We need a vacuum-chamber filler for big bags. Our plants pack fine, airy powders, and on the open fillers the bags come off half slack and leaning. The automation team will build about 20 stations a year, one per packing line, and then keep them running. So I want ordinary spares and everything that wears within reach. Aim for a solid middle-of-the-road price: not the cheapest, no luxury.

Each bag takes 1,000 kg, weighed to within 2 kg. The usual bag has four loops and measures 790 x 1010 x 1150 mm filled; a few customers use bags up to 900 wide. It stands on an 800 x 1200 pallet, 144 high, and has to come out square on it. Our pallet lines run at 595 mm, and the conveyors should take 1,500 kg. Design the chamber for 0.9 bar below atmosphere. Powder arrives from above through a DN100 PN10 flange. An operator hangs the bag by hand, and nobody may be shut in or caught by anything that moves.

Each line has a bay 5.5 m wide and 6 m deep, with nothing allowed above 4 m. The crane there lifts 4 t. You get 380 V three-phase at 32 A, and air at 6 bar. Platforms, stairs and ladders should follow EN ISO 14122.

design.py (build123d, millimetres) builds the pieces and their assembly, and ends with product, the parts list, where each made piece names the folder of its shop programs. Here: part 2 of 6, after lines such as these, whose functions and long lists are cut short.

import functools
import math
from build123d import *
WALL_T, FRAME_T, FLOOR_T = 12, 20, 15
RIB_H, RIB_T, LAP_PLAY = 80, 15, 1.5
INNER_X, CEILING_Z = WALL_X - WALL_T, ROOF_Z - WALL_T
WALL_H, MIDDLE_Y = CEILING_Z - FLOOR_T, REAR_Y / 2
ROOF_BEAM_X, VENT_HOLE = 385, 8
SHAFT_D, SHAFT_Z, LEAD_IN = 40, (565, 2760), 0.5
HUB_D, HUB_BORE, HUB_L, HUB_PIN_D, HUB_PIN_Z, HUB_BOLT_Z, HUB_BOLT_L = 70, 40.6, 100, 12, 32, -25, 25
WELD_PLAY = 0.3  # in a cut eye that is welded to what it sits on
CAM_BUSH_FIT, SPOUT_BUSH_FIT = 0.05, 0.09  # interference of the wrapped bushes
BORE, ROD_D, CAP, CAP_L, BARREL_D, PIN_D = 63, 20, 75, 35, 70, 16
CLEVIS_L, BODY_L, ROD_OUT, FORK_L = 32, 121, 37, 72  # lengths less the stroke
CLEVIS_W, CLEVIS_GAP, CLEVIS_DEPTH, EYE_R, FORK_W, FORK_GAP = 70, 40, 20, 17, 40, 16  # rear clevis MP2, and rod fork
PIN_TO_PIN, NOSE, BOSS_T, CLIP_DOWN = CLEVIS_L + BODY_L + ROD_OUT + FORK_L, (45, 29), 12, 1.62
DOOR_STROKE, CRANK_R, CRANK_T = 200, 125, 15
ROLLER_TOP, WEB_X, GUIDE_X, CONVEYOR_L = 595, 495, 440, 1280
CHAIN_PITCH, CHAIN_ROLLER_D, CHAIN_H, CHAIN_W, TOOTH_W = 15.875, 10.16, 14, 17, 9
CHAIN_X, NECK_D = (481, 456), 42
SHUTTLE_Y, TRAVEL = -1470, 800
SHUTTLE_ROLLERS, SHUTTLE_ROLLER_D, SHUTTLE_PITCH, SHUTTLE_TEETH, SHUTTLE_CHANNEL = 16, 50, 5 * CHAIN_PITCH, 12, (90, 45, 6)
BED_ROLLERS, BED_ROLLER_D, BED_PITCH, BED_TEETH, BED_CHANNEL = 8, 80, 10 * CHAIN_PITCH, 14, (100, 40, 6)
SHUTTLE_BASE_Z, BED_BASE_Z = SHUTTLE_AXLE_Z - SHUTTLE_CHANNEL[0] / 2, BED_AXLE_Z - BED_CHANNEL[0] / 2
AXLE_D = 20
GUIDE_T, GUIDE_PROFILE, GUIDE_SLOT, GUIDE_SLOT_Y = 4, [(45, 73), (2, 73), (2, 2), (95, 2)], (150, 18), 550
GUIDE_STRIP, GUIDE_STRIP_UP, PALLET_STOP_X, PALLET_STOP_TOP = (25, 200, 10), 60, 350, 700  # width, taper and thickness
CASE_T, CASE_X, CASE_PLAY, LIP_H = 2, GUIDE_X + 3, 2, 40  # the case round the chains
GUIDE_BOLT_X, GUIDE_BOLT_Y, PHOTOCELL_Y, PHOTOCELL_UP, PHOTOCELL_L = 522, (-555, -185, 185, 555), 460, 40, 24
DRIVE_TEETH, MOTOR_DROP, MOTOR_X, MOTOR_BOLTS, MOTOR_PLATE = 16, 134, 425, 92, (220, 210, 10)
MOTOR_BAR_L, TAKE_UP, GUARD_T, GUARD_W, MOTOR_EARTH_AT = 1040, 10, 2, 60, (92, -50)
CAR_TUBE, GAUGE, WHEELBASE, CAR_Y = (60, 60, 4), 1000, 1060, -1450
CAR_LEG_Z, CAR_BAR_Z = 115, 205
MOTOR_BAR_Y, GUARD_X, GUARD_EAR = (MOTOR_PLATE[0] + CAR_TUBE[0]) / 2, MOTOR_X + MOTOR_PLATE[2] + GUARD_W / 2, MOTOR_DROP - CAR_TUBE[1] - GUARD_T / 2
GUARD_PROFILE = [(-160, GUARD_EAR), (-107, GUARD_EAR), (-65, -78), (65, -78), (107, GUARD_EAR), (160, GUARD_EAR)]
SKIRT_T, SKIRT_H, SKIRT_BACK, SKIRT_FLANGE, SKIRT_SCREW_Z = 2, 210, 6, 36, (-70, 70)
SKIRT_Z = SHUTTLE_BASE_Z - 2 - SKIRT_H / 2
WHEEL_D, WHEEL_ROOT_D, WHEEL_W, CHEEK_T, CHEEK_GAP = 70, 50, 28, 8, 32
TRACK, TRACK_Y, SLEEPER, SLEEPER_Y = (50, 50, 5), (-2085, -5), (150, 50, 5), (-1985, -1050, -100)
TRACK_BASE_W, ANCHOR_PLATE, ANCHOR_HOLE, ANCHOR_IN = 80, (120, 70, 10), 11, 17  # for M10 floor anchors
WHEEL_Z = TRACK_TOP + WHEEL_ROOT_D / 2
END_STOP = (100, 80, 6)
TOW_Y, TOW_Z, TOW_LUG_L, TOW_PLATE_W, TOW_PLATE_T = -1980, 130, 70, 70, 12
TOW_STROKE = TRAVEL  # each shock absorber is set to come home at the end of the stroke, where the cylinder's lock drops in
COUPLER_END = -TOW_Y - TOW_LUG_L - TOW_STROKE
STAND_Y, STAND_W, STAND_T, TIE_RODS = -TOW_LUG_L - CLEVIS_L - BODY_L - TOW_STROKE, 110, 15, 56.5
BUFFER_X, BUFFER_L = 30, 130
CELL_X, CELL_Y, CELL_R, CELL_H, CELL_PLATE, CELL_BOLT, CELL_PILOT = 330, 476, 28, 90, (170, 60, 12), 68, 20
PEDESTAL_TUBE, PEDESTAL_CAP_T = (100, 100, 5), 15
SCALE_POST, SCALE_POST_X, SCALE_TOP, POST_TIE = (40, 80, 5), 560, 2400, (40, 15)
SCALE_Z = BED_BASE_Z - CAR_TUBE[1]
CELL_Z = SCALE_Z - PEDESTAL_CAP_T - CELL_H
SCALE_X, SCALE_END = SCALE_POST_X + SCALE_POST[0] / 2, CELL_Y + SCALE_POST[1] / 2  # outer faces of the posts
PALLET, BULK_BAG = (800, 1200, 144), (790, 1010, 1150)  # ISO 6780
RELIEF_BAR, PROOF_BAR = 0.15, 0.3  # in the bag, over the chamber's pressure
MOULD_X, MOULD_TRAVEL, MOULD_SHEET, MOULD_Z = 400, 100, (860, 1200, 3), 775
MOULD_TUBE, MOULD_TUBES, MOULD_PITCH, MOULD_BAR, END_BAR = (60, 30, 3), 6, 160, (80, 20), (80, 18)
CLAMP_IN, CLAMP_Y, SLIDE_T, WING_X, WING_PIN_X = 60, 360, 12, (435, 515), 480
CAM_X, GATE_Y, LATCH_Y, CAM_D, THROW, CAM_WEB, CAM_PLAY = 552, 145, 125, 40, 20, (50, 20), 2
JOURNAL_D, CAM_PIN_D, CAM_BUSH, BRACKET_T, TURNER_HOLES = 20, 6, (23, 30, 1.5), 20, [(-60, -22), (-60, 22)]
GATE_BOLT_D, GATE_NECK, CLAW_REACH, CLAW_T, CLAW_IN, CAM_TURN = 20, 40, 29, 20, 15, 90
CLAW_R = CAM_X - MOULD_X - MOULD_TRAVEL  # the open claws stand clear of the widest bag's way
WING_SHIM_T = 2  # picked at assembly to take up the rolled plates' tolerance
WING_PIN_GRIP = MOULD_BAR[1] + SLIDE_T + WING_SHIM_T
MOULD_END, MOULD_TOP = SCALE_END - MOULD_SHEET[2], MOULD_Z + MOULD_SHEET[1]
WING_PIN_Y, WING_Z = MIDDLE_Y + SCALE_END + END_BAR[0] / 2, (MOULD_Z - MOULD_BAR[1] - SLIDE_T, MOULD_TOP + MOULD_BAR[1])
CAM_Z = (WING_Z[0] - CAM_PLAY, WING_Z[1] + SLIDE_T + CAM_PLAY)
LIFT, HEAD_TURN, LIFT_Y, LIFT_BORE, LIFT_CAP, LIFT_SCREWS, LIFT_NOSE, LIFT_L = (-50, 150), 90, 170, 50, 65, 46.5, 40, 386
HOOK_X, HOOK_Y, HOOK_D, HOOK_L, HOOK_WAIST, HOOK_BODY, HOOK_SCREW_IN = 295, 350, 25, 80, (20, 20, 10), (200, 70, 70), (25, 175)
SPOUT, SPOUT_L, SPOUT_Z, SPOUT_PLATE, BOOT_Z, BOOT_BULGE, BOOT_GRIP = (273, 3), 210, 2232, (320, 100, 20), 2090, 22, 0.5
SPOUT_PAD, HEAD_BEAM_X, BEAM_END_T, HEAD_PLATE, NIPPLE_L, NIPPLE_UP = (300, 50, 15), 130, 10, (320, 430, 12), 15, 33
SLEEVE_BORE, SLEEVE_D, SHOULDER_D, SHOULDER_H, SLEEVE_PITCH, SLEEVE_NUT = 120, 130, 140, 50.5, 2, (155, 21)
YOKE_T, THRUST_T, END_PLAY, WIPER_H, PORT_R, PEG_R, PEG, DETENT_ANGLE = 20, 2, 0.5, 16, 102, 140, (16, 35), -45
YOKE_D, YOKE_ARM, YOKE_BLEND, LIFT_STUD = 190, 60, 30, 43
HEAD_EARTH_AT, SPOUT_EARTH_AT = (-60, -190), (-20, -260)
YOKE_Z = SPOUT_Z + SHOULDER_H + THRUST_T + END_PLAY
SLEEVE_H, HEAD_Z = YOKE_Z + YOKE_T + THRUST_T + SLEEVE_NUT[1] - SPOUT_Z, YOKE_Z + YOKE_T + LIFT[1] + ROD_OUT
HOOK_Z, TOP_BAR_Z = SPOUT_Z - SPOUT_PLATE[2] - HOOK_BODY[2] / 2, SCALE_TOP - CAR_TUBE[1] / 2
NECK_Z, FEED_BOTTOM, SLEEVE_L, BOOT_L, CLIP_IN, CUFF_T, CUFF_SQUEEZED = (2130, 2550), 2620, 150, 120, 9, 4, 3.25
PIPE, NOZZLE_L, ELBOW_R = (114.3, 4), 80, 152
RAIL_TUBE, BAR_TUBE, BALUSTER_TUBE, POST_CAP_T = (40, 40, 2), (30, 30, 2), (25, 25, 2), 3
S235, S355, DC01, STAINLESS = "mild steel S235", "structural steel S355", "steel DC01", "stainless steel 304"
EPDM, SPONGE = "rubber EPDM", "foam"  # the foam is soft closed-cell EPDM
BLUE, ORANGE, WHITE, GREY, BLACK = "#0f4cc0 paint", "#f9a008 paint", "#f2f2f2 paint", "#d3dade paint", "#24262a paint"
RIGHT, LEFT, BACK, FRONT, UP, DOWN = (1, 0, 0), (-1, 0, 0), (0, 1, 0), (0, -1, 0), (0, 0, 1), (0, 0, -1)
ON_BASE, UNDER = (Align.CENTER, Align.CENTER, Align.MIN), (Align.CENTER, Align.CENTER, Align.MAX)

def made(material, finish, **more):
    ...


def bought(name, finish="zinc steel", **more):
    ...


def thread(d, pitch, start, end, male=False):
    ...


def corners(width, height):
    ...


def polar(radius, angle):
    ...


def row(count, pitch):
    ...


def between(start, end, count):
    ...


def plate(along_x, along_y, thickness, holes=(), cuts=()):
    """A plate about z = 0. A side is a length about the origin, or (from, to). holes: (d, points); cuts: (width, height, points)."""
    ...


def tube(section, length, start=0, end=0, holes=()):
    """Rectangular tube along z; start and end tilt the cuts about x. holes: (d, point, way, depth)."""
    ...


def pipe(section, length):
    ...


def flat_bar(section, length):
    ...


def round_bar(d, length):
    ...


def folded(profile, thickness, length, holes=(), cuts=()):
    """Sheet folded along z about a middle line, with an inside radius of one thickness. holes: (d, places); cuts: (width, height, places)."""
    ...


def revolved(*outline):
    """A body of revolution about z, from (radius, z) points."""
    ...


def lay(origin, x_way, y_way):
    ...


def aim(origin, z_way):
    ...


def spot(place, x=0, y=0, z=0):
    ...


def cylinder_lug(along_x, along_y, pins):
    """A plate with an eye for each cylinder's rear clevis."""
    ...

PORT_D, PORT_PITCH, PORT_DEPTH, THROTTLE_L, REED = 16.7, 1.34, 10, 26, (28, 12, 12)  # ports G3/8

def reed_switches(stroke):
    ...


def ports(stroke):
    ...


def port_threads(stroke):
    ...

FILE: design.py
def cylinder_caps(stroke):
    """Both end caps with their tie rods, rear clevis, ports and reed switches."""
    nose = CLEVIS_L + BODY_L + stroke
    with BuildPart() as piece:
        with BuildSketch(*[Plane.YZ.offset(x) for x in ports(stroke)]):
            RectangleRounded(CAP, CAP, 8)
        extrude(amount=CAP_L / 2, both=True)
        with BuildSketch(Plane.YZ.offset(CLEVIS_L + CAP_L)):
            with Locations(*corners(TIE_RODS, TIE_RODS)):
                Circle(4)
        extrude(amount=BODY_L + stroke - 2 * CAP_L)
        with BuildSketch():
            Circle(EYE_R)
            Rectangle(CLEVIS_L, 2 * EYE_R, align=(Align.MIN, Align.CENTER))
        extrude(amount=CLEVIS_W / 2, both=True)
        Box(2 * CLEVIS_DEPTH, CAP, CLEVIS_GAP, mode=Mode.SUBTRACT)
        with BuildSketch(Plane.YZ.offset(CLEVIS_DEPTH)):
            RectangleRounded(CAP, CAP, 8)
        extrude(amount=CLEVIS_L - CLEVIS_DEPTH)
        Hole(PIN_D / 2)
        with Locations(*[aim((x, CAP / 2, 0), BACK) for x in ports(stroke)]):
            Hole(PORT_D / 2, PORT_DEPTH)
        with Locations(*reed_switches(stroke)):
            Box(*REED)
        with Locations(aim((nose, 0, 0), RIGHT)):
            Cylinder(NOSE[0] / 2, NOSE[1], align=ON_BASE)
            Hole(ROD_D / 2 + 0.03, CAP_L + 1)
            with Locations(*corners(TIE_RODS, TIE_RODS)):
                Hole(8 / 2, 16)
    return piece.part


def cylinder_barrel(stroke):
    start, length = CLEVIS_L + CAP_L, BODY_L + stroke - 2 * CAP_L
    with BuildPart() as piece:
        with Locations(aim((start + length / 2, 0, 0), RIGHT)):
            Cylinder(BARREL_D / 2, length)
            Hole(BORE / 2)
    return piece.part


def cylinder_rod(stroke):
    """Piston and rod, drawn in."""
    piston = CLEVIS_L + CAP_L
    with BuildPart() as piece:
        with Locations(aim((piston, 0, 0), RIGHT)):
            Cylinder(BORE / 2 - 0.04, BODY_L - 2 * CAP_L, align=ON_BASE)
            Cylinder(ROD_D / 2, PIN_TO_PIN + stroke - FORK_L - piston, align=ON_BASE)
    return piece.part


DOOR_CYLINDER = "pneumatic cylinder ISO 15552, bore 63, stroke 200, 6 bar, cushioned, with two reed position switches"
SHUTTLE_CYLINDER = "pneumatic cylinder ISO 15552, bore 63, stroke 800, 6 bar, cushioned, with spring end locks and two reed position switches"


@bought(DOOR_CYLINDER, "#1a1c26 paint", material="aluminium A380", grams=1500, threads=port_threads(DOOR_STROKE))
def make_door_cylinder_caps():
    return cylinder_caps(DOOR_STROKE)


@bought(DOOR_CYLINDER, "aluminium", material="aluminium 6063-T6", grams=500)
def make_door_cylinder_barrel():
    return cylinder_barrel(DOOR_STROKE)


@bought(DOOR_CYLINDER, "chrome", material="steel C45", grams=1400)
def make_door_cylinder_rod():
    pin = (PIN_TO_PIN + DOOR_STROKE, 0)
    with BuildPart() as piece:
        add(cylinder_rod(DOOR_STROKE))
        with BuildSketch():
            with Locations(pin):
                Circle(15)
                Rectangle(FORK_L, 30, align=(Align.MAX, Align.CENTER))
        extrude(amount=FORK_W / 2, both=True)
        with Locations(pin):
            Box(2 * 58, 40, FORK_GAP, mode=Mode.SUBTRACT)
            Hole(PIN_D / 2)
    return piece.part


@bought(SHUTTLE_CYLINDER, "#1a1c26 paint", material="aluminium A380", grams=2450,
        threads=[thread(8, 1.25, (CLEVIS_L + BODY_L + TOW_STROKE, y, z), (CLEVIS_L + BODY_L + TOW_STROKE - 16, y, z)) for y, z in corners(TIE_RODS, TIE_RODS)]
        + port_threads(TOW_STROKE))
def make_shuttle_cylinder_caps():
    return cylinder_caps(TOW_STROKE)


@bought(SHUTTLE_CYLINDER, "aluminium", material="aluminium 6063-T6", grams=1700)
def make_shuttle_cylinder_barrel():
    return cylinder_barrel(TOW_STROKE)


@bought(SHUTTLE_CYLINDER, "chrome", material="steel C45", grams=3200, threads=[thread(16, 1.5, (COUPLER_END, 0, 0), (COUPLER_END + 32, 0, 0), True)])
def make_shuttle_cylinder_rod():
    with BuildPart() as piece:
        add(cylinder_rod(TOW_STROKE))
        with Locations(aim((COUPLER_END, 0, 0), RIGHT)):
            Cylinder(ROD_D / 2, COUPLER_END - TRAVEL, align=UNDER)
            Cylinder(22, 70, align=UNDER)  # self-aligning coupler
            Cylinder(16 / 2, 32, align=ON_BASE)
    return piece.part


THROTTLE_THREAD = [thread(PORT_D, PORT_PITCH, (0, 0, 0), (0, 0, 2 - PORT_DEPTH), True)]


def throttle(knob):
    """Screws into a cylinder's port, and meters the air that leaves it."""
    with BuildPart() as piece:
        with BuildSketch():
            RegularPolygon(22 / 2, 6, major_radius=False)
        extrude(amount=6)
        Cylinder(PORT_D / 2, PORT_DEPTH - 2, align=UNDER)
        Cylinder(10, THROTTLE_L, align=ON_BASE)
        with Locations(aim((0, 0, 16), RIGHT)):
            Cylinder(6, knob, align=ON_BASE)
    return piece.part


@bought("one-way flow control valve G3/8, meter-out, lockable", "brass", material="brass C360", grams=70, threads=THROTTLE_THREAD)
def make_door_throttle():
    return throttle(22)


@bought("one-way flow control valve G3/8, meter-out, with pilot-operated check valve", "brass", material="brass C360", grams=110, threads=THROTTLE_THREAD)
def make_shuttle_throttle():
    return throttle(30)


def grooved_pin(grip):
    r = PIN_D / 2 - 0.03
    return revolved((0, 4), (12, 4), (12, 0), (r, 0), (r, -grip - 0.3), (6, -grip - 0.3), (6, -grip - 1.65), (r, -grip - 1.65), (r, -grip - 5), (r - 1, -grip - 6), (0, -grip - 6))


@bought("clevis pin 16 x 46, grooved for DIN 6799", material="steel C45", grams=85)
def make_clevis_pin():
    return grooved_pin(FORK_W)


@bought("clevis pin 16 x 76, grooved for DIN 6799", material="steel C45", grams=130)
def make_rear_clevis_pin():
    return grooved_pin(CLEVIS_W)


@bought("DIN6799 12", "blackened steel")
def make_pin_clip():
    with BuildPart() as piece:
        with BuildSketch():
            Circle(11.5)
            Circle(6, mode=Mode.SUBTRACT)
            Rectangle(12, 10.2, align=(Align.MIN, Align.CENTER), mode=Mode.SUBTRACT)
        extrude(amount=1.3)
    return piece.part


def spring_pin(d, length, wall):
    with BuildPart() as piece:
        Cylinder(d / 2, length)
        chamfer(piece.edges().filter_by(GeomType.CIRCLE), 0.4 * wall)
        Hole(d / 2 - wall)
    return piece.part


@bought("spring pin ISO 8752 12 x 70", "blackened steel", material="spring steel", grams=38)
def make_hub_pin():
    return spring_pin(HUB_PIN_D, HUB_D, 2.5)


# ---------------------------------------------------------------- both roller conveyors
def side_channel(section, rollers, pitch):
    """The web on y = 0, the upper flange toward +x."""
    height, flange, wall = section
    with BuildPart() as piece:
        with BuildSketch():
            Rectangle(height, flange, align=ON_BASE[1:])
            with Locations((0, wall)):
                Rectangle(height - 2 * wall, flange, align=ON_BASE[1:], mode=Mode.SUBTRACT)
        extrude(amount=CONVEYOR_L / 2, both=True)
        with Locations(*[aim((0, 0, z), FRONT) for z in row(rollers, pitch)]):
            Hole(11 / 2, wall)
        with Locations(*[aim((height / 2, GUIDE_BOLT_X - WEB_X, z), RIGHT) for z in GUIDE_BOLT_Y]):
            Hole(6 / 2, wall)
    return piece.part


@made(S235, WHITE)
def make_shuttle_channel():
    return side_channel(SHUTTLE_CHANNEL, SHUTTLE_ROLLERS, SHUTTLE_PITCH)


@made(S235, WHITE)
def make_bed_channel():
    return side_channel(BED_CHANNEL, BED_ROLLERS, BED_PITCH)


def guide(cuts=()):
    bolts = [aim((GUIDE_BOLT_X - GUIDE_X, GUIDE_T / 2, z), BACK) for z in GUIDE_BOLT_Y]
    photocell = [aim((GUIDE_T / 2, PHOTOCELL_UP, PHOTOCELL_Y), RIGHT)]  # M12 x 1
    return folded(GUIDE_PROFILE, GUIDE_T, CONVEYOR_L, holes=[(7, bolts), (12, photocell)], cuts=cuts)


@made(S235, ORANGE)
def make_pallet_guide():
    return guide()


@made(S235, ORANGE)
def make_slotted_guide():
    return guide([(*GUIDE_SLOT, [lay((GUIDE_T / 2, PHOTOCELL_UP, z), UP, BACK) for z in (-GUIDE_SLOT_Y, GUIDE_SLOT_Y)])])


@made(S235, ORANGE)
def make_guide_strip():
    """Centres the pallet under the mould."""
    width, taper, thickness = GUIDE_STRIP
    with BuildPart() as piece:
        with BuildSketch():
            Polygon((0, 0), (5, 0), (width, taper), (width, CONVEYOR_L), (0, CONVEYOR_L), align=None)
        extrude(amount=thickness / 2, both=True)
    return piece.part


@made(S235, WHITE)
def make_pallet_stop():
    """From the rear crossbar of the weighed frame, under the last roller and up behind the pallet."""
    face, root, top = PALLET[1] / 2 + 2 - CELL_Y - CAR_TUBE[0] / 2, CAR_TUBE[1], PALLET_STOP_TOP - SCALE_Z
    with BuildPart() as piece:
        with BuildSketch():
            Polygon((0, 0), (face + root, 0), (face + root / 2, top), (face, top), (face, root), (0, root), align=None)
        extrude(amount=RIB_T / 2, both=True)
    return piece.part


@made(S235, WHITE)
def make_motor_bar():
    return tube(CAR_TUBE, MOTOR_BAR_L, holes=[(4, (0, -CAR_TUBE[1] / 2, MOTOR_BAR_L / 2 + GUARD_X), BACK, CAR_TUBE[2])])


@made(S235, WHITE)
def make_motor_plate():
    width, height, thickness = MOTOR_PLATE
    with BuildPart() as piece:
        with BuildSketch():
            with Locations((0, MOTOR_DROP - height / 2)):
                Rectangle(width, height)
            for d, points in ((80.4, [(0, 0)]), (11, corners(MOTOR_BOLTS, MOTOR_BOLTS))):  # the motor slides down to tension its chain
                with Locations(*points):
                    SlotCenterToCenter(TAKE_UP, d, rotation=90, mode=Mode.SUBTRACT)
        extrude(amount=thickness / 2, both=True)
        with Locations(MOTOR_EARTH_AT):
            Hole(6 / 2)
    return piece.part


GUARD_SCREWS = [aim((x, GUARD_EAR - GUARD_T / 2, 0), FRONT) for x in (-MOTOR_BAR_Y, MOTOR_BAR_Y)]


@made(DC01, ORANGE)
def make_chain_guard_band():
    return folded(GUARD_PROFILE, GUARD_T, GUARD_W, holes=[(5, GUARD_SCREWS)])


@made(DC01, ORANGE)
def make_chain_guard_cover():
    shoulder = GUARD_PROFILE[-2][0]
    with BuildPart() as piece:
        with BuildSketch():
            Polygon(*GUARD_PROFILE[1:-1], (shoulder, MOTOR_DROP - 6), (-shoulder, MOTOR_DROP - 6), align=None)
            offset(amount=GUARD_T)
        extrude(amount=GUARD_T)
    return piece.part


def case_wall(channel, rollers, pitch):
    """The inner wall of a chain case; the rollers' necks drop into its notches."""
    height = channel[0]
    with BuildPart() as piece:
        with BuildSketch():
            Rectangle(CONVEYOR_L, height - CASE_PLAY, align=ON_BASE[1:])
            with Locations(*[(x, height) for x in row(rollers, pitch)]):
                SlotCenterToCenter(height, NECK_D + 2 * CASE_PLAY, rotation=90, mode=Mode.SUBTRACT)
        extrude(amount=CASE_T / 2, both=True)
    return piece.part


def case_floor(channel):
    """Floor and end of one half of a chain case."""
    end = (CONVEYOR_L - CASE_T) / 2
    return [(MOTOR_PLATE[0] / 2, CASE_T / 2), (end, CASE_T / 2), (end, channel[0] - CASE_PLAY)]


@made(DC01, BLACK)
def make_shuttle_case_wall():
    return case_wall(SHUTTLE_CHANNEL, SHUTTLE_ROLLERS, SHUTTLE_PITCH)


@made(DC01, BLACK)
def make_bed_case_wall():
    return case_wall(BED_CHANNEL, BED_ROLLERS, BED_PITCH)


@made(DC01, BLACK)
def make_shuttle_case_floor():
    return folded(case_floor(SHUTTLE_CHANNEL), CASE_T, WEB_X - CASE_X)


@made(DC01, BLACK)
def make_bed_case_floor():
    return folded(case_floor(BED_CHANNEL), CASE_T, WEB_X - CASE_X)


@made(DC01, ORANGE)
def make_guide_lip():
    """Shuts the notches of the case wall; the guide is the case's lid."""
    return plate(CONVEYOR_L, LIP_H, CASE_T)


def pitch_radius(teeth):
    return CHAIN_PITCH / 2 / math.sin(math.pi / teeth)


def sprocket_outline(teeth):
    radius, seat = pitch_radius(teeth), CHAIN_ROLLER_D / 2 + 0.05
    with BuildSketch() as outline:
        Circle(radius + 3.5)
        Circle(AXLE_D / 2 + 2, mode=Mode.SUBTRACT)
        with PolarLocations(radius, teeth):
            Circle(seat, mode=Mode.SUBTRACT)
            Polygon((-2.5, -4.4), (5, -8.2), (5, 8.2), (-2.5, 4.4), align=None, mode=Mode.SUBTRACT)
    return outline.sketch


def roller(d, wall, teeth):
    """Tube, bearing housings and double sprocket."""
    end, tube_end = WEB_X - 5, GUIDE_X - CASE_T - CASE_PLAY
    with BuildPart() as piece:
        with BuildSketch(Plane.XZ):
            Polygon((AXLE_D / 2, -end), (d / 2, -end), (d / 2, tube_end), (NECK_D / 2, tube_end), (NECK_D / 2, end), (AXLE_D / 2, end), (AXLE_D / 2, tube_end - 15),
                    (d / 2 - wall, tube_end - 15), (d / 2 - wall, 20 - end), (AXLE_D / 2, 20 - end), align=None)
        revolve(axis=Axis.Z)
        for z in CHAIN_X:
            extrude(Pos(0, 0, z) * sprocket_outline(teeth), amount=TOOTH_W / 2, both=True)
    return piece.part


def roller_axle():
    with BuildPart() as piece:
        Cylinder(AXLE_D / 2 - 0.03, 2 * WEB_X)
        with Locations(aim((0, 0, WEB_X), UP), aim((0, 0, -WEB_X), DOWN)):
            Cylinder(AXLE_D / 2 + 3, 4.9, align=UNDER)
            Hole(10 / 2, 22)
    return piece.part


SHUTTLE_ROLLER = "conveyor roller 50 x 3 x 990, two sealed ball bearings, double sprocket 10B 12 teeth"
BED_ROLLER = "conveyor roller 80 x 3 x 990, two sealed ball bearings, double sprocket 10B 14 teeth"
AXLE_THREADS = [thread(10, 1.5, (0, 0, side * WEB_X), (0, 0, side * (WEB_X - 22))) for side in (-1, 1)]


@bought(SHUTTLE_ROLLER, material=S235, grams=4100)
def make_shuttle_roller():
    return roller(SHUTTLE_ROLLER_D, 3, SHUTTLE_TEETH)


@bought(SHUTTLE_ROLLER, material=S235, grams=2400, threads=AXLE_THREADS)
def make_shuttle_roller_axle():
    return roller_axle()


@bought(BED_ROLLER, material=S235, grams=6800)
def make_bed_roller():
    return roller(BED_ROLLER_D, 3, BED_TEETH)


@bought(BED_ROLLER, material=S235, grams=2400, threads=AXLE_THREADS)
def make_bed_roller_axle():
    return roller_axle()


def chain(*wheels):
    """A closed roller chain round sprockets (x, y, teeth), given anticlockwise; its side plates are one band"""
    centres, radii, count = [Vector(x, y) for x, y, _ in wheels], [pitch_radius(teeth) for *_, teeth in wheels], len(wheels)
    leaves = []
    for k in range(count):
        span = centres[(k + 1) % count] - centres[k]
        leaves.append(math.atan2(span.Y, span.X) - math.acos((radii[k] - radii[(k + 1) % count]) / span.length))
    wraps = [(leaves[k - 1], leaves[k - 1] + (leaves[k] - leaves[k - 1]) % math.tau) for k in range(count)]

    def point(k, angle, out=0):
        return centres[k % count] + Vector(math.cos(angle), math.sin(angle)) * (radii[k % count] + out)

    seated = []
    for k, (start, end) in enumerate(wraps):
        step = math.tau / wheels[k][2]
        seated.append([point(k, n * step) for n in range(round(start / step), round(end / step) + 1)])
    pins = [pin for k in range(count) for pin in seated[k] + between(seated[k - 1][-1], seated[k][0], round((seated[k][0] - seated[k - 1][-1]).length / CHAIN_PITCH) - 1)]
    with BuildPart() as piece:
        with BuildSketch():
            for out, mode in ((CHAIN_H / 2, Mode.ADD), (-CHAIN_H / 2, Mode.SUBTRACT)):
                with BuildLine():
                    for k, (start, end) in enumerate(wraps):
                        ThreePointArc(point(k, start, out), point(k, (start + end) / 2, out), point(k, end, out))
                        Line(point(k, end, out), point(k + 1, end, out))
                make_face(mode=mode)
        extrude(amount=CHAIN_W / 2, both=True)
        Box(1000, 1000, TOOTH_W + 0.65, mode=Mode.SUBTRACT)
        with Locations(*pins):
            Cylinder(CHAIN_ROLLER_D / 2, CHAIN_W - 2)
    return piece.part


def drive_chain(pitch, teeth, channel):
    return chain((pitch / 2, 0, teeth), (-pitch / 2, 0, teeth), (0, -channel[0] / 2 - MOTOR_DROP, DRIVE_TEETH))


@bought("roller chain 10B-1, 22 links", "blackened steel", material="steel C45", grams=330)
def make_shuttle_chain():
    return chain((0, 0, SHUTTLE_TEETH), (SHUTTLE_PITCH, 0, SHUTTLE_TEETH))


@bought("roller chain 10B-1, 34 links", "blackened steel", material="steel C45", grams=510)
def make_bed_chain():
    return chain((0, 0, BED_TEETH), (BED_PITCH, 0, BED_TEETH))


@bought("roller chain 10B-1, 42 links", "blackened steel", material="steel C45", grams=630)
def make_shuttle_drive_chain():
    return drive_chain(SHUTTLE_PITCH, SHUTTLE_TEETH, SHUTTLE_CHANNEL)


@bought("roller chain 10B-1, 50 links", "blackened steel", material="steel C45", grams=750)
def make_bed_drive_chain():
    return drive_chain(BED_PITCH, BED_TEETH, BED_CHANNEL)


MOTOR_PLUG = (105, 0, -230)

def gearmotor():
    """The flange on z = 0; gear case, motor, brake and fan cowl behind it."""
    with BuildPart() as piece:
        Cylinder(40, 4, align=ON_BASE)
        Cylinder(78, 18, align=UNDER)
        with BuildSketch(Plane.XY.offset(-18)):
            RectangleRounded(125, 130, 30)
        extrude(amount=-125)
        Cylinder(60, 310, align=UNDER)
        with BuildSketch(Plane.XY.offset(-155)):
            with PolarLocations(62, 12):
                Rectangle(12, 4)
        extrude(amount=-145)
        with Locations((0, 0, -310)):
            Cylinder(68, 110, align=UNDER)
        chamfer(piece.edges().group_by(Axis.Z)[0], 12)
        with Locations(MOTOR_PLUG):
            Box(55, 85, 90, align=(Align.MAX, Align.CENTER, Align.CENTER))
        Hole(15, 60)
        with Locations((0, 0, -30)):
            Cylinder(25, 16, mode=Mode.SUBTRACT)
        with Locations(*corners(MOTOR_BOLTS, MOTOR_BOLTS)):
            Hole(10 / 2, 18)
    return piece.part


def gearmotor_shaft():
    with BuildPart() as piece:
        Cylinder(12.5, 60, align=ON_BASE)
        with Locations((0, 0, 20)):
            Cylinder(14.97, 75, align=UNDER)
        with Locations((0, 0, -30)):
            Cylinder(24.97, 15.94)
        with Locations((12, 0, 40)):
            Box(7, 8, 32)  # key DIN 6885 8 x 7
    return piece.part


SHUTTLE_MOTOR = "helical gear motor, three-phase induction 0.37 kW 380 V, 1400 rpm, 25:1, 58 N m, with brake 5 N m and encoder"
BED_MOTOR = "helical gear motor, three-phase induction 0.37 kW 380 V, 1400 rpm, 35:1, 81 N m, with brake 5 N m and encoder, rated for vacuum and dust"
MOTOR_THREADS = [thread(10, 1.5, (x, y, 0), (x, y, -18)) for x, y in corners(MOTOR_BOLTS, MOTOR_BOLTS)]


@bought(SHUTTLE_MOTOR, "#5a6a78 paint", material="cast iron", grams=17000, threads=MOTOR_THREADS)
def make_shuttle_gearmotor():
    return gearmotor()


@bought(SHUTTLE_MOTOR, "steel", material="steel C45", grams=900)
def make_shuttle_gearmotor_shaft():
    return gearmotor_shaft()


@bought(BED_MOTOR, "#5a6a78 paint", material="cast iron", grams=17000, threads=MOTOR_THREADS)
def make_bed_gearmotor():
    return gearmotor()


@bought(BED_MOTOR, "steel", material="steel C45", grams=900)
def make_bed_gearmotor_shaft():
    return gearmotor_shaft()


SPROCKET_SCREW = aim((23.5, 0, 48), RIGHT)


@bought("sprocket 10B-1, 16 teeth, bore 25 with keyway", "blackened steel", material="steel C45", grams=650,
        threads=[thread(8, 1.25, spot(SPROCKET_SCREW, z=3), spot(SPROCKET_SCREW, z=-8))])
def make_drive_sprocket():
    teeth_z = CHAIN_X[1] - MOTOR_X
    with BuildPart() as piece:
        extrude(Pos(0, 0, teeth_z) * sprocket_outline(DRIVE_TEETH), amount=TOOTH_W / 2, both=True)
        with Locations((0, 0, teeth_z)):
            Cylinder(27, 26, align=ON_BASE)
        Hole(12.51)
        with Locations((12, 0, 40)):
            Box(7.6, 8.02, 60, mode=Mode.SUBTRACT)
        with Locations(SPROCKET_SCREW):
            Hole(8 / 2, 8)
    return piece.part


@bought("diffuse photocell M12 x 1, 24 V", "#777b80 plastic", material="brass C360", grams=30, threads=[thread(12, 1, (0, 0, 0), (0, 0, -GUIDE_T), True)])
def make_photocell():
    with BuildPart() as piece:
        with Locations((0, 0, -GUIDE_T)):
            Cylinder(6, GUIDE_T + PHOTOCELL_L, align=ON_BASE)
        with BuildSketch():
            RegularPolygon(17 / 2, 6, major_radius=False)
        extrude(amount=4)
    return piece.part


# ---------------------------------------------------------------- shuttle and track
CAR_LEG_L = SHUTTLE_BASE_Z - CAR_LEG_Z
SKIRT_SCREWS = [aim(Vector(way) * (CAR_TUBE[0] / 2) + Vector(0, 0, SKIRT_Z + z - CAR_LEG_Z), way) for way in (RIGHT, BACK) for z in SKIRT_SCREW_Z]


@made(S235, WHITE)
def make_shuttle_leg():
    return tube(CAR_TUBE, CAR_LEG_L, holes=[(4, spot(at), -Plane(at).z_dir, CAR_TUBE[2]) for at in SKIRT_SCREWS])


@made(S235, WHITE)
def make_shuttle_crossbar():
    return tube(CAR_TUBE, GAUGE - CAR_TUBE[0])


@made(S235, WHITE)
def make_shuttle_sidebar():
    return tube(CAR_TUBE, WHEELBASE - CAR_TUBE[0])


@made(S235, WHITE)
def make_wheel_cheek():
    with BuildPart() as piece:
        with BuildSketch() as outline:
            Polygon((-16, -19), (16, -19), (CAR_TUBE[0] / 2, CAR_LEG_Z - WHEEL_Z), (-CAR_TUBE[0] / 2, CAR_LEG_Z - WHEEL_Z), align=None)
            fillet(outline.vertices().group_by(Axis.Y)[0], 14)
        extrude(amount=CHEEK_T / 2, both=True)
        Hole(12.5 / 2)
    return piece.part


V_WHEEL = "V-groove track wheel 70 x 28 with two sealed ball bearings 6301, 800 kg"


@bought(V_WHEEL, material="steel C45", grams=560)
def make_wheel():
    rim, root, half = WHEEL_D / 2, WHEEL_ROOT_D / 2, WHEEL_W / 2
    return revolved((9, -half), (rim, -half), (rim, root - rim), (root, 0), (rim, rim - root), (rim, half), (9, half))


@bought(V_WHEEL, material="bearing steel 100Cr6", grams=40)
def make_wheel_sleeve():
    half, seat = CHEEK_GAP / 2, WHEEL_W / 2 + 0.05
    return revolved((6.05, -half), (12, -half), (12, -seat), (8.97, -seat), (8.97, seat), (12, seat), (12, half), (6.05, half))


@made(S235, WHITE)
def make_tow_plate():
    return plate(TOW_PLATE_W, (-24, CAR_BAR_Z - CAR_TUBE[1] / 2 - TOW_Z), TOW_PLATE_T, holes=[(18, [(0, 0)])])


@made(S235, BLUE)
def make_sill_lug():
    return cylinder_lug((-10, TOW_LUG_L), 80, [(0, 0)])


@made(S235, ORANGE)
def make_cylinder_stand():
    """Carries the cylinder's nose and both shock absorbers, M20 x 1.5."""
    up = CAR_BAR_Z - TOW_Z
    return plate(STAND_W, (ANCHOR_PLATE[2] - TOW_Z, up + 25), STAND_T,
                 holes=[(NOSE[0] + 1, [(0, 0)]), (9, corners(TIE_RODS, TIE_RODS)), (20, [(-BUFFER_X, up), (BUFFER_X, up)])])


@bought("hydraulic shock absorber M20 x 1.5, stroke 20, 60 J, with built-in end stop", "blackened steel", material="steel C45", grams=220,
        threads=[thread(20, 1.5, (0, 0, -10), (0, 0, -BUFFER_L), True)])
def make_shock_absorber():
    """The origin is on its button; it is drawn pressed home"""
    return revolved((0, 0), (9, 0), (9, -10), (10, -10), (10, -BUFFER_L), (0, -BUFFER_L))


def skirt_profile(span):
    half = (span - CAR_TUBE[0] - SKIRT_T) / 2
    return [(-half, SKIRT_FLANGE), (-half, SKIRT_T / 2), (half, SKIRT_T / 2), (half, SKIRT_FLANGE)]


def skirt(span):
    profile = skirt_profile(span)
    screws = [aim((x, CAR_TUBE[0] / 2 - SKIRT_BACK, z), RIGHT) for x, _ in profile[1:3] for z in SKIRT_SCREW_Z]
    return folded(profile, SKIRT_T, SKIRT_H, holes=[(5, screws)])


@made(DC01, ORANGE)
def make_end_skirt():
    return skirt(GAUGE)


@made(DC01, ORANGE)
def make_side_skirt():
    return skirt(WHEELBASE)


@made(S235, ORANGE)
def make_track():
    width, height, wall = TRACK
    with BuildPart() as piece:
        with BuildSketch():
            Polygon((0, 0), (width, 0), (width, wall), (wall, wall), (wall, height), (0, height), align=None)
        extrude(amount=TRACK_Y[1] - TRACK_Y[0])
    return piece.part


@made(S235, ORANGE)
def make_track_base():
    """Carries the track on the floor along its whole length."""
    with BuildPart() as piece:
        with BuildSketch():
            with Locations((0, sum(TRACK_Y) / 2)):
                Rectangle(TRACK_BASE_W, TRACK_Y[1] - TRACK_Y[0])
            with Locations(*[(0, y) for y in SLEEPER_Y]):
                Rectangle(*SLEEPER[:2])
                with GridLocations(SLEEPER[0] - 2 * ANCHOR_IN, 0, 2, 1):
                    Circle(ANCHOR_HOLE / 2, mode=Mode.SUBTRACT)
        extrude(amount=SLEEPER[2])
    return piece.part


@made(S235, ORANGE)
def make_anchor_plate():
    return plate(*ANCHOR_PLATE, holes=[(ANCHOR_HOLE, [(x, 0) for x in row(2, ANCHOR_PLATE[0] - 2 * ANCHOR_IN)])])


@made(S235, ORANGE)
def make_end_stop():
    return plate(*END_STOP)


# ---------------------------------------------------------------- scale
CELL_HOLES, CELL_EARTH_AT = [(-CELL_BOLT, 0), (CELL_BOLT, 0)], (-CELL_BOLT, -42)


@made(S235, BLUE)
def make_pedestal():
    vent = (VENT_HOLE, (-PEDESTAL_TUBE[0] / 2, 0, 150), RIGHT, PEDESTAL_TUBE[2])
    return tube(PEDESTAL_TUBE, CELL_Z - PEDESTAL_CAP_T - FLOOR_T, holes=[vent])


@made(S235, BLUE)
def make_pedestal_cap():
    return plate(CELL_PLATE[0], PEDESTAL_TUBE[1] + 6, PEDESTAL_CAP_T, holes=[(10, CELL_HOLES), (6, [CELL_EARTH_AT])])


@bought("weigh module 1 t, vented load cell 350 ohm 2 mV/V, with overload stops", "stainless steel", material="alloy steel 42CrMo4", grams=3400,
        threads=[thread(10, 1.5, (y, x, CELL_H), (y, x, CELL_H - CELL_PLATE[2])) for x, y in CELL_HOLES])
def make_weigh_module():
    length, width, thickness = CELL_PLATE
    with BuildPart() as piece:
        Box(length, width, thickness, align=ON_BASE)
        Cylinder(CELL_R, 58, align=ON_BASE)
        Cylinder(14, CELL_H, align=ON_BASE)
        with Locations((0, 0, CELL_H)):
            Box(width, length, thickness, align=UNDER)
        with Locations(*corners(48, 48)[1:3]):
            Cylinder(5, CELL_H - thickness - 1, align=ON_BASE)
        with Locations((0, 0, CELL_H)):
            Cylinder(CELL_PILOT / 2, 10, align=ON_BASE)
        chamfer(piece.edges().group_by(Axis.Z)[-1], 4)
        with Locations(*CELL_HOLES):
            Hole(12 / 2)
        with Locations(*[(y, x) for x, y in CELL_HOLES]):
            Hole(10 / 2)
    return piece.part


@made(S235, WHITE)
def make_cell_pad():
    return plate(*CELL_PLATE[:2], PEDESTAL_CAP_T, holes=[(12, CELL_HOLES), (CELL_PILOT + 1, [(0, 0)])])


@made(S355, WHITE)
def make_scale_post():
    return tube(SCALE_POST, SCALE_TOP - SCALE_Z)


@made(S355, WHITE)
def make_scale_crossbar():
    """The load cells' screws drop through it, between two rollers."""
    half = SCALE_POST_X - SCALE_POST[0] / 2
    return tube(CAR_TUBE, 2 * half, holes=[(20, (0, CAR_TUBE[1] / 2, half + x + bolt), FRONT, CAR_TUBE[1]) for x in (-CELL_X, CELL_X) for bolt, _ in CELL_HOLES])


@made(S235, WHITE)
def make_post_tie():
    return flat_bar(POST_TIE, 2 * CELL_Y - SCALE_POST[1])


# ---------------------------------------------------------------- mould
@made(S355, WHITE)
def make_mould_slide():
    """One of a wing's two plates, about the chamber's origin: a fork for the cam bar, two clamp slots and the hinge's eye."""
    (inner, outer), fork, half = WING_X, CAM_X - THROW, MOULD_SHEET[0] / 2
    nose, heel = LATCH_Y - CAM_D / 2, MIDDLE_Y - SCALE_END - 6
    with BuildPart() as piece:
        with BuildSketch():
            with Locations((inner, nose)):
                Rectangle(outer - inner, WING_PIN_Y + 35 - nose, align=Align.MIN)
                Rectangle(fork + CAM_D - inner, heel - nose, align=Align.MIN)
            with Locations((inner, MIDDLE_Y - half)):
                Rectangle(SCALE_X - inner, 2 * half, align=Align.MIN)
            with Locations((SCALE_X, MIDDLE_Y)):
                SlotOverall(2 * (2 * CLAMP_Y - half), 2 * (SCALE_X - outer), rotation=90, mode=Mode.SUBTRACT)
            SlotCenterPoint((fork, nose), (fork, GATE_Y + CAM_PLAY), CAM_D + 0.4, mode=Mode.SUBTRACT)
            with Locations(*[(MOULD_X + CLAMP_IN + MOULD_TRAVEL / 2, MIDDLE_Y + y) for y in (-CLAMP_Y, CLAMP_Y)]):
                SlotOverall(MOULD_TRAVEL + 16.4, 17, mode=Mode.SUBTRACT)
        extrude(amount=SLIDE_T / 2, both=True)
        with Locations((WING_PIN_X, WING_PIN_Y)):
            Hole(PIN_D / 2)
    return piece.part


@made(S235, WHITE)
def make_wing_stay():
    return tube(BAR_TUBE, WING_Z[1] - WING_Z[0] - SLIDE_T, holes=[(6, (BAR_TUBE[0] / 2, 0, 50), LEFT, BAR_TUBE[2])])


@bought("clevis pin 16 x 40, grooved for DIN 6799", material="steel C45", grams=75)
def make_wing_pin():
    return grooved_pin(WING_PIN_GRIP)


@bought("shim rings DIN 988 16 x 22, picked from 0.5 to 3.5 in all", material=DC01, grams=3)
def make_wing_shim():
    return pipe((22, 3), WING_SHIM_T)


@bought("thrust washer 17 x 30 x 2", "brass", material="sintered bronze", grams=7)
def make_wing_washer():
    return pipe((30, 6.5), MOULD_BAR[1] - END_BAR[1])


@made(STAINLESS, "stainless steel")
def make_mould_sheet():
    return plate(*MOULD_SHEET, holes=[(25, [(x, y) for x in row(MOULD_TUBES - 1, MOULD_PITCH) for y in row(9, 130)])])


@made(STAINLESS, "stainless steel")
def make_mould_bar():
    return plate((0, MOULD_BAR[0]), MOULD_SHEET[0], MOULD_BAR[1], holes=[(16, [(CLAMP_IN, -CLAMP_Y), (CLAMP_IN, CLAMP_Y)])])


@made(STAINLESS, "stainless steel")
def make_mould_stiffener():
    return tube(MOULD_TUBE, MOULD_SHEET[1], holes=[(6, (MOULD_TUBE[0] / 2, 0, 50), LEFT, MOULD_TUBE[2])])


@made(S355, WHITE)
def make_rear_bar():
    return plate(2 * SCALE_X, *END_BAR, holes=[(PIN_D, [(-WING_PIN_X, 0), (WING_PIN_X, 0)])])


GATE_BOLT_AT = (-2 * CAM_X, LATCH_Y - CLAW_REACH - GATE_Y)


@made(STAINLESS, "stainless steel")
def make_gate_bar():
    """About the gate's hinge; its free end is cranked to pass in front of the left cam bar."""
    (x, y), face = GATE_BOLT_AT, MIDDLE_Y - MOULD_END - GATE_Y
    back, neck = face - END_BAR[0], LATCH_Y - GATE_Y - CAM_D / 2 - CAM_PLAY
    with BuildPart() as piece:
        with BuildSketch():
            Polygon((-THROW, back), (-THROW, 30), (-90, face), (x + 120, face), (x + 75, neck), (x, neck), (x - 18, y - 12),
                    (x, neck - GATE_NECK), (x + 85, neck - GATE_NECK), (x + 165, back), align=None)
            for at, eye, hole in (((-THROW, 0), 32, CAM_D + WELD_PLAY), (GATE_BOLT_AT, 22, GATE_BOLT_D)):
                with Locations(at):
                    Circle(eye)
                    Circle(hole / 2, mode=Mode.SUBTRACT)
            with Locations((x + THROW, y + CLAW_REACH)):
                Circle(CAM_D / 2 + CAM_PLAY, mode=Mode.SUBTRACT)
        extrude(amount=END_BAR[1] / 2, both=True)
    return piece.part


@made(STAINLESS, "stainless steel")
def make_gate_bolt():
    return round_bar(GATE_BOLT_D, MOULD_SHEET[1] + 2 * END_BAR[1])


@made(STAINLESS, "stainless steel")
def make_cam_bar():
    return round_bar(CAM_D, CAM_Z[1] - CAM_Z[0])


@made(STAINLESS, "stainless steel")
def make_cam_web():
    with BuildPart() as piece:
        with BuildSketch():
            SlotCenterPoint((-THROW / 2, 0), (0, 0), CAM_WEB[0])
        extrude(amount=CAM_WEB[1] / 2, both=True)
        Hole(JOURNAL_D / 2)
        with Locations(Plane.XZ):
            Hole(CAM_PIN_D / 2)
    return piece.part


@made(STAINLESS, "stainless steel")
def make_gate_claw():
    """Its land lies straight in front of the axis, so that the gate's load can't turn it; the ramp draws the gate shut."""
    land = -CLAW_REACH - (GATE_BOLT_D + 1) / 2
    with BuildPart() as piece:
        with BuildSketch():
            Polygon((-16, -2 * CLAW_R), (THROW + 30, -2 * CLAW_R), (THROW + 30, 0), (THROW, 0), (0, land), (-6, land), (-16, land - 5), align=None)
            Circle(CLAW_R, mode=Mode.INTERSECT)
            with Locations((THROW, 0)):
                Circle(30)
                Circle((CAM_D + WELD_PLAY) / 2, mode=Mode.SUBTRACT)
            with BuildLine(mode=Mode.PRIVATE):
                way_out = CenterArc((0, 0), CLAW_REACH, -90, -CAM_TURN)
            SlotArc(way_out, GATE_BOLT_D + 1, mode=Mode.SUBTRACT)
        extrude(amount=CLAW_T / 2, both=True)
    return piece.part


@made("steel C45", "blackened steel")
def make_cam_journal():
    """Bright bar h9, about its cross pin."""
    with BuildPart() as piece:
        with Locations((0, 0, CAM_WEB[1] / 2)):
            Cylinder(JOURNAL_D / 2, CAM_WEB[1] + BRACKET_T + 4, align=UNDER)
        chamfer(piece.edges().filter_by(GeomType.CIRCLE), LEAD_IN)
        with Locations(Plane.XZ):
            Hole(CAM_PIN_D / 2)
    return piece.part


@bought("spring pin ISO 8752 6 x 50", "blackened steel", material="spring steel", grams=7)
def make_cam_pin():
    return spring_pin(CAM_PIN_D, CAM_WEB[0], 1.25)


@bought("flanged plain bearing 20 x 23 x 21.5, steel with PTFE lining", "brass", material=DC01, grams=20)
def make_cam_bush():
    r, outside, (flange, thickness) = JOURNAL_D / 2 + 0.04, CAM_BUSH[0] + CAM_BUSH_FIT, CAM_BUSH[1:]
    return revolved((r, thickness), (flange / 2, thickness), (flange / 2, 0), (outside / 2, 0), (outside / 2, -BRACKET_T), (r, -BRACKET_T))


def cam_bracket(axis_y):
    """About the cam's axis, with x outward; it is welded round the corner of a front post."""
    reach, post = MIDDLE_Y - SCALE_END - axis_y, SCALE_X - CAM_X
    return plate((-78, post), (-38, reach + 50), BRACKET_T, holes=[(CAM_BUSH[0], [(0, 0)]), (10, TURNER_HOLES)],
                 cuts=[(2 * SCALE_POST[0], SCALE_POST[1], [(post, reach + SCALE_POST[1] / 2)])])


@made(S355, WHITE)
def make_gate_bracket():
    return cam_bracket(GATE_Y)


@made(S355, WHITE)
def make_latch_bracket():
    return cam_bracket(LATCH_Y)


CAM_ACTUATOR = "pneumatic helical rotary actuator, 90 deg, 55 N m at 6 bar, with foot, cross-drilled shaft, flow control valves and two position switches"
TURNER, TURNER_FOOT = (90, 190), 12


@bought(CAM_ACTUATOR, "aluminium", material="aluminium 6063-T6", grams=3500)
def make_cam_actuator():
    with BuildPart() as piece:
        Cylinder(TURNER[0] / 2, TURNER[1], align=ON_BASE)
        chamfer(piece.edges().group_by(Axis.Z)[-1], 5)
        Box(74, 70, TURNER_FOOT, align=(Align.MAX, Align.CENTER, Align.MIN))
        Hole(JOURNAL_D / 2 + 0.03, 60)
        with Locations((0, 0, 30)):
            Cylinder(20, 16, mode=Mode.SUBTRACT)
        with Locations(*TURNER_HOLES):
            Hole(11 / 2)
    return piece.part


@bought(CAM_ACTUATOR, "steel", material="alloy steel 42CrMo4", grams=350)
def make_cam_actuator_shaft():
    pin = -BRACKET_T - CAM_PLAY - CAM_WEB[1] / 2
    with BuildPart() as piece:
        with Locations((0, 0, pin - 9)):
            Cylinder(JOURNAL_D / 2, 96, align=ON_BASE)
        chamfer(piece.edges().group_by(Axis.Z)[0], LEAD_IN)
        with Locations((0, 0, 30)):
            Cylinder(19.97, 15.94)
        with Locations(aim((0, 0, pin), FRONT)):
            Hole(CAM_PIN_D / 2)
    return piece.part


# ---------------------------------------------------------------- filling head
HEAD_END = CELL_Y - CAR_TUBE[0] / 2 - SPOUT_PAD[2]
HEAD_BOLTS, LIFT_AT = [(-HEAD_BEAM_X, 0), (HEAD_BEAM_X, 0)], [(0, -LIFT_Y), (0, LIFT_Y)]
RELIEF_AT, BAG_SENSOR_AT = [(0, -PORT_R), (0, PORT_R)], polar(PORT_R, -130)
HOOK_SCREWS = [at for x in HOOK_SCREW_IN for at in corners(2 * (HOOK_X - x), 2 * HOOK_Y)]
DETENT_UP, DIMPLE_D = YOKE_Z + YOKE_T / 2 - SPOUT_Z, 5


@made(S235, WHITE)
def make_hook_beam():
    return tube(CAR_TUBE, 2 * (HEAD_END - BEAM_END_T), holes=[(VENT_HOLE, (0, -CAR_TUBE[1] / 2, 100), BACK, CAR_TUBE[2])])


@made(S235, WHITE)
def make_beam_end():
    return plate(HEAD_PLATE[0] + 20, (-SPOUT_PAD[1] / 2, HEAD_Z - TOP_BAR_Z), BEAM_END_T, holes=[(12, HEAD_BOLTS)])


@made(S235, WHITE)
def make_spout_pad():
    return plate(*SPOUT_PAD, holes=[(10, HEAD_BOLTS)])


@made(S235, WHITE)
def make_head_plate():
    screws = [(x, y + middle) for _, middle in LIFT_AT for x, y in corners(LIFT_SCREWS, LIFT_SCREWS)]
    return plate(*HEAD_PLATE, holes=[(PIPE[0] + WELD_PLAY, [(0, 0)]), (LIFT_NOSE + 0.5, LIFT_AT), (9, screws), (6, [HEAD_EARTH_AT])])


LIFT_CYLINDER = "pneumatic cylinder ISO 15552, bore 50, stroke 200, 6 bar, with long rod thread, spring-applied rod lock, flow control valves and position switches"
PISTON_L, PISTON_UP = 40, 113


@bought(LIFT_CYLINDER, "aluminium", material="aluminium 6063-T6", grams=2700,
        threads=[thread(8, 1.25, (x, y, 0), (x, y, 16)) for x, y in corners(LIFT_SCREWS, LIFT_SCREWS)])
def make_lift_cylinder():
    """Stands on its nose."""
    with BuildPart() as piece:
        with BuildSketch():
            RectangleRounded(LIFT_CAP, LIFT_CAP, 8)
        extrude(amount=LIFT_L)
        Cylinder(LIFT_NOSE / 2, 20, align=UNDER)
        Hole(ROD_D / 2 + 0.03, PISTON_UP)
        with Locations((0, 0, PISTON_UP)):
            Cylinder(LIFT_BORE / 2, LIFT[1] - LIFT[0] + PISTON_L, align=ON_BASE, mode=Mode.SUBTRACT)
        with Locations(*corners(LIFT_SCREWS, LIFT_SCREWS)):
            Hole(8 / 2, 16)
    return piece.part


@bought(LIFT_CYLINDER, "chrome", material="steel C45", grams=1100, threads=[thread(16, 1.5, (0, 0, 0), (0, 0, -LIFT_STUD), True)])
def make_lift_cylinder_rod():
    """Stands on its shoulder."""
    length = ROD_OUT + PISTON_UP + LIFT[1] - LIFT[0]
    with BuildPart() as piece:
        Cylinder(ROD_D / 2, length, align=ON_BASE)
        Cylinder(16 / 2, LIFT_STUD, align=UNDER)
        with Locations((0, 0, length)):
            Cylinder(LIFT_BORE / 2 - 0.04, PISTON_L, align=ON_BASE)
    return piece.part


@made(STAINLESS, "stainless steel")
def make_lift_yoke():
    """With the spout plate it carries a full bag that hangs clear of its pallet."""
    with BuildPart() as piece:
        with BuildSketch() as outline:
            Circle(YOKE_D / 2)
            SlotCenterToCenter(2 * LIFT_Y, YOKE_ARM, rotation=90)
            fillet(outline.vertices().filter_by(lambda v: YOKE_ARM < abs(v.Y) < YOKE_D / 2), YOKE_BLEND)
        extrude(amount=YOKE_T / 2, both=True)
        Hole(SLEEVE_D / 2 + 0.25)
        with Locations(*LIFT_AT):
            Hole(17 / 2)
        with Locations(aim((0, 0, 0), polar(1, DETENT_ANGLE))):
            Cylinder(10 / 2, SLEEVE_D, align=ON_BASE, mode=Mode.SUBTRACT)
    return piece.part


@made(STAINLESS, "stainless steel")
def make_spout_sleeve():
    """Turns in the yoke; three holes take the detent's ball."""
    with BuildPart() as piece:
        Cylinder(SHOULDER_D / 2, SHOULDER_H, align=ON_BASE)
        Cylinder(SLEEVE_D / 2, SLEEVE_H, align=ON_BASE)
        Hole(SLEEVE_BORE / 2)
        chamfer(piece.edges().group_by(Axis.Z)[-1], LEAD_IN)
        with Locations(*[aim((0, 0, DETENT_UP), polar(1, DETENT_ANGLE + turn)) for turn in row(3, HEAD_TURN)]):
            Cylinder(DIMPLE_D / 2, SLEEVE_D, align=ON_BASE, mode=Mode.SUBTRACT)
    return piece.part


@bought("plain bearing 115 x 120 x 80, steel with PTFE lining", "brass", material=DC01, grams=560)
def make_spout_bush():
    return pipe((SLEEVE_BORE + SPOUT_BUSH_FIT, 2.5), SLEEVE_H - WIPER_H)


@bought("felt wiper strip 16 x 3.5", "white felt", material="felt", grams=8)
def make_spout_wiper():
    return pipe((SLEEVE_BORE, 3.5), WIPER_H)


@made("acetal (POM)", "white plastic")
def make_thrust_ring():
    return pipe((SLEEVE_NUT[0], 12), THRUST_T)


@bought("slotted lock nut M130 x 2, with locking screw", "blackened steel", material="steel C45", grams=880, threads=[thread(SLEEVE_D, SLEEVE_PITCH, (0, 0, 0), (0, 0, SLEEVE_NUT[1]))])
def make_sleeve_nut():
    """Carries the spout on the yoke, and sets its end play."""
    d, height = SLEEVE_NUT
    with BuildPart() as piece:
        Cylinder(d / 2, height, align=ON_BASE)
        Hole(SLEEVE_D / 2)
        with PolarLocations(d / 2, 4):
            Box(10, 12, height, align=ON_BASE, mode=Mode.SUBTRACT)
    return piece.part


DETENT_PLUNGER = "spring plunger M10, 60 N, with thread lock and position switch 24 V"
DETENT_L, DETENT_GAP, BALL_R, BALL_UP, BALL_LIFT, DETENT_COLLAR = 32, 0.5, 3, 1.7, 1.5, (8, 3, 8)  # the collar's diameter, length and height


@bought(DETENT_PLUNGER, "stainless steel", material=STAINLESS, grams=16, threads=[thread(10, 1.5, (0, 0, 2 * DETENT_GAP), (0, 0, DETENT_L), True)])
def make_head_detent():
    """The origin is on the face that its pin runs on."""
    (d, length, z), bore = DETENT_COLLAR, BALL_R + 0.03
    top = z + length + BALL_LIFT
    return revolved((bore, DETENT_GAP), (5, DETENT_GAP), (5, DETENT_L), (0, DETENT_L), (0, top), (d / 2, top), (d / 2, z), (bore, z))


@bought(DETENT_PLUNGER, "stainless steel", material="stainless steel 420", grams=3)
def make_head_detent_pin():
    d, length, z = DETENT_COLLAR
    with BuildPart() as piece:
        with Locations((0, 0, BALL_UP)):
            Sphere(BALL_R)
            Cylinder(BALL_R, z - BALL_UP, align=ON_BASE)
        with Locations((0, 0, z)):
            Cylinder(d / 2 - 0.03, length, align=ON_BASE)
    return piece.part


@made(STAINLESS, "stainless steel")
def make_stop_peg():
    return round_bar(*PEG)


@made(STAINLESS, "stainless steel")
def make_spout_plate():
    """A lid for the spout, with a spine and two arms for the hooks; it is open toward the side door."""
    lid, spine, thickness = SPOUT_PLATE
    with BuildPart() as piece:
        with BuildSketch() as outline:
            Circle(lid / 2)
            Rectangle(spine, 2 * HOOK_Y)
            with Locations((0, -HOOK_Y), (0, HOOK_Y)):
                Rectangle(2 * HOOK_X, HOOK_BODY[1])
            fillet(outline.vertices().filter_by(lambda v: abs(v.Y) > spine), 15)
        extrude(amount=thickness / 2, both=True)
        for size, points in ((PIPE[0] + 2, [(0, 0)]), (36, RELIEF_AT), (20, [BAG_SENSOR_AT]), (9, HOOK_SCREWS), (6, [SPOUT_EARTH_AT])):
            with Locations(*points):
                Hole(size / 2)
    return piece.part


@bought(f"spring relief valve M36 x 1.5, set to {RELIEF_BAR} bar", "stainless steel", material=STAINLESS, grams=350, threads=[thread(36, 1.5, (0, 0, 0), (0, 0, -14), True)])
def make_relief_valve():
    with BuildPart() as piece:
        with BuildSketch():
            RegularPolygon(41 / 2, 6, major_radius=False)
        extrude(amount=12)
        Cylinder(20, 35, align=ON_BASE)
        Cylinder(36 / 2, 14, align=UNDER)
        Cylinder(28 / 2, 14, align=UNDER, mode=Mode.SUBTRACT)
        with Locations((0, 0, 22)):
            Box(50, 22, 14, mode=Mode.SUBTRACT)
    return piece.part


SHOT_PIN = "pneumatic shot pin cylinder, bore 40, ram 25, stroke 80, 6 bar, with flow control valves and two position switches"
RAM_GUIDE, RAM_BORE, RAM_PISTON, RAM_STUD = 85, 40, 20, 14


@bought(SHOT_PIN, "aluminium", material="aluminium 6061-T6", grams=2100,
        threads=[thread(8, 1.25, (-x, 0, HOOK_BODY[2] / 2), (-x, 0, HOOK_BODY[2] / 2 - 13)) for x in HOOK_SCREW_IN])
def make_hook_cylinder():
    """The origin is where the ram leaves it, along x; this face strips the loop off the hook."""
    with BuildPart() as piece:
        Box(*HOOK_BODY, align=(Align.MAX, Align.CENTER, Align.CENTER))
        fillet(piece.edges().filter_by(Axis.X), 8)
        with Locations(Plane.YZ):
            Hole(HOOK_D / 2 + 0.04, RAM_GUIDE)
        with Locations(Plane.YZ.offset(-RAM_GUIDE)):
            Cylinder(RAM_BORE / 2, HOOK_L + RAM_PISTON, align=UNDER, mode=Mode.SUBTRACT)
        with Locations(*[(-x, 0, HOOK_BODY[2] / 2) for x in HOOK_SCREW_IN]):
            Hole(8 / 2, 13)
    return piece.part


@bought(SHOT_PIN, "chrome", material="steel C45", grams=500, threads=[thread(12, 1.75, (0, 0, 0), (0, 0, RAM_STUD), True)])
def make_hook_cylinder_ram():
    r, piston = HOOK_D / 2, RAM_BORE / 2 - 0.04
    return revolved((0, RAM_STUD), (6, RAM_STUD), (6, 0), (r, 0), (r, -RAM_GUIDE), (piston, -RAM_GUIDE), (piston, -RAM_GUIDE - RAM_PISTON), (0, -RAM_GUIDE - RAM_PISTON))


HOOK_THREAD, HOOK_DRILL, HOOK_NOSE, TOMMY_D = 18, 24, 2, 6


@made(STAINLESS, "stainless steel")
def make_loop_hook():
    """A peg with a waist in which the bag's loop settles, and a hole for a tommy bar."""
    r, middle, (waist, seat, flank) = HOOK_D / 2, HOOK_L / 2, HOOK_WAIST
    with BuildPart() as piece:
        with BuildSketch(Plane.XZ):
            Polygon((6, 0), (r, 0), (r, middle - seat / 2 - flank), (waist / 2, middle - seat / 2), (waist / 2, middle + seat / 2), (r, middle + seat / 2 + flank),
                    (r, HOOK_L - HOOK_NOSE), (r - HOOK_NOSE, HOOK_L), (0, HOOK_L), (0, HOOK_DRILL + 3), (5.1, HOOK_DRILL), (5.1, HOOK_THREAD), (6, HOOK_THREAD), align=None)
        revolve(axis=Axis.Z)
        with Locations(aim((0, 0, HOOK_L - flank), RIGHT)):
            Hole(TOMMY_D / 2)
    return piece.part


@made(STAINLESS, "stainless steel")
def make_spout():
    return pipe(SPOUT, SPOUT_L)


@made(STAINLESS, "stainless steel")
def make_spout_neck():
    return pipe(PIPE, NECK_Z[1] - NECK_Z[0])


@made(S235, BLUE)
def make_feed_pipe():
    return pipe(PIPE, CEILING_Z - FEED_BOTTOM)


@bought("inflatable spout boot 273 x 120, fabric-reinforced, 2 bar, with hose nipple", "black rubber", material=EPDM, grams=1100)
def make_spout_boot():
    r, half = SPOUT[0] / 2, BOOT_L / 2
    upper = [(r + BOOT_BULGE, 24), (r + CUFF_T, 42), (r + CUFF_T, half), (r - BOOT_GRIP, half), (r - BOOT_GRIP, 40), (r + BOOT_BULGE - CUFF_T, 22)]
    wall = revolved(*upper, *[(x, -z) for x, z in reversed(upper)])
    with BuildPart() as piece:
        add(wall)
        with Locations(aim((0, -r - BOOT_BULGE - NIPPLE_L, NIPPLE_UP), FRONT)):
            Cylinder(6, 2 * NIPPLE_L + 1, align=UNDER)
            Hole(2, 2 * NIPPLE_L + CUFF_T)
    return piece.part

@bought("flexible weighing sleeve DN100 x 150", "white rubber", material="silicone", grams=300)
def make_feed_sleeve():
    r, half = PIPE[0] / 2, SLEEVE_L / 2
    return revolved((r, -half), (r + CUFF_T, -half), (r + CUFF_T, -32), (r + 12 + CUFF_T, 0), (r + CUFF_T, 32), (r + CUFF_T, half), (r, half), (r, 31), (r + 12, 0), (r, -31))


def hose_clip(d):
    with BuildPart() as piece:
        Cylinder(d / 2 + 0.8, 12)
        with Locations((0, -d / 2 - 5)):
            Box(26, 10, 14)
        Hole(d / 2)
    return piece.part


@bought("worm-drive hose clip DIN 3017, 270-290 x 12", "stainless steel", material=STAINLESS, grams=85, flexible=True)
def make_boot_clip():
    return hose_clip(SPOUT[0] + 2 * CUFF_SQUEEZED)


@bought("worm-drive hose clip DIN 3017, 110-130 x 12", "stainless steel", material=STAINLESS, grams=45, flexible=True)
def make_sleeve_clip():
    return hose_clip(PIPE[0] + 2 * CUFF_SQUEEZED)


# ---------------------------------------------------------------- the work: a filled bag on its pallet
@bought("wooden pallet 800 x 1200, ISO 6780 and EN 13698-1", "pine", material="pine", grams=22000, prop=True)
def make_pallet():
    width, length, height = PALLET
    with BuildPart() as piece:
        with GridLocations(width / 2 - 50, 0, 3, 1):
            Box(100, length, 22, align=ON_BASE)
        with GridLocations(width / 2 - 50, (length - 145) / 2, 3, 3):
            Box(100, 145, height, align=ON_BASE)
        with Locations((0, 0, height)):
            Box(width, length, 22, align=UNDER)
        with Locations(*corners(width, length)):
            Box(24, 24, height, rotation=(0, 0, 45), align=ON_BASE, mode=Mode.SUBTRACT)
    return piece.part


@bought("bulk bag of woven PP, conductive type C, with four loops and a filling neck", "#f1efe6 plastic", material="PP", grams=4500, prop=True)
def make_bulk_bag():
    """Its loops lie over the hooks, and its neck round the spout's boot."""
    width, length, height = BULK_BAG
    foot, neck = ROLLER_TOP + PALLET[2], SPOUT[0] / 2 + BOOT_BULGE
    with BuildPart() as piece:
        Box(width, length, height, align=ON_BASE)
        fillet(piece.edges(), 70)
        room = offset(piece.part, -1, mode=Mode.PRIVATE)
        with BuildSketch(*[Plane((x, y, height), BACK, RIGHT) for x, y in corners(2 * HOOK_X + HOOK_L, 2 * HOOK_Y)]):
            SlotCenterToCenter(2 * (HOOK_Z - foot - height), HOOK_D + 6, rotation=90)
            SlotCenterToCenter(2 * (HOOK_Z - foot - height), HOOK_D + 0.2, rotation=90, mode=Mode.SUBTRACT)
        extrude(amount=25, both=True)
        with Locations((0, 0, height - 2)):
            Cylinder(neck + 1, BOOT_Z + 24 - foot - height, align=ON_BASE)
            Cylinder(neck, BOOT_Z + 24 - foot - height, align=ON_BASE, mode=Mode.SUBTRACT)
        add(room, mode=Mode.SUBTRACT)
    return piece.part
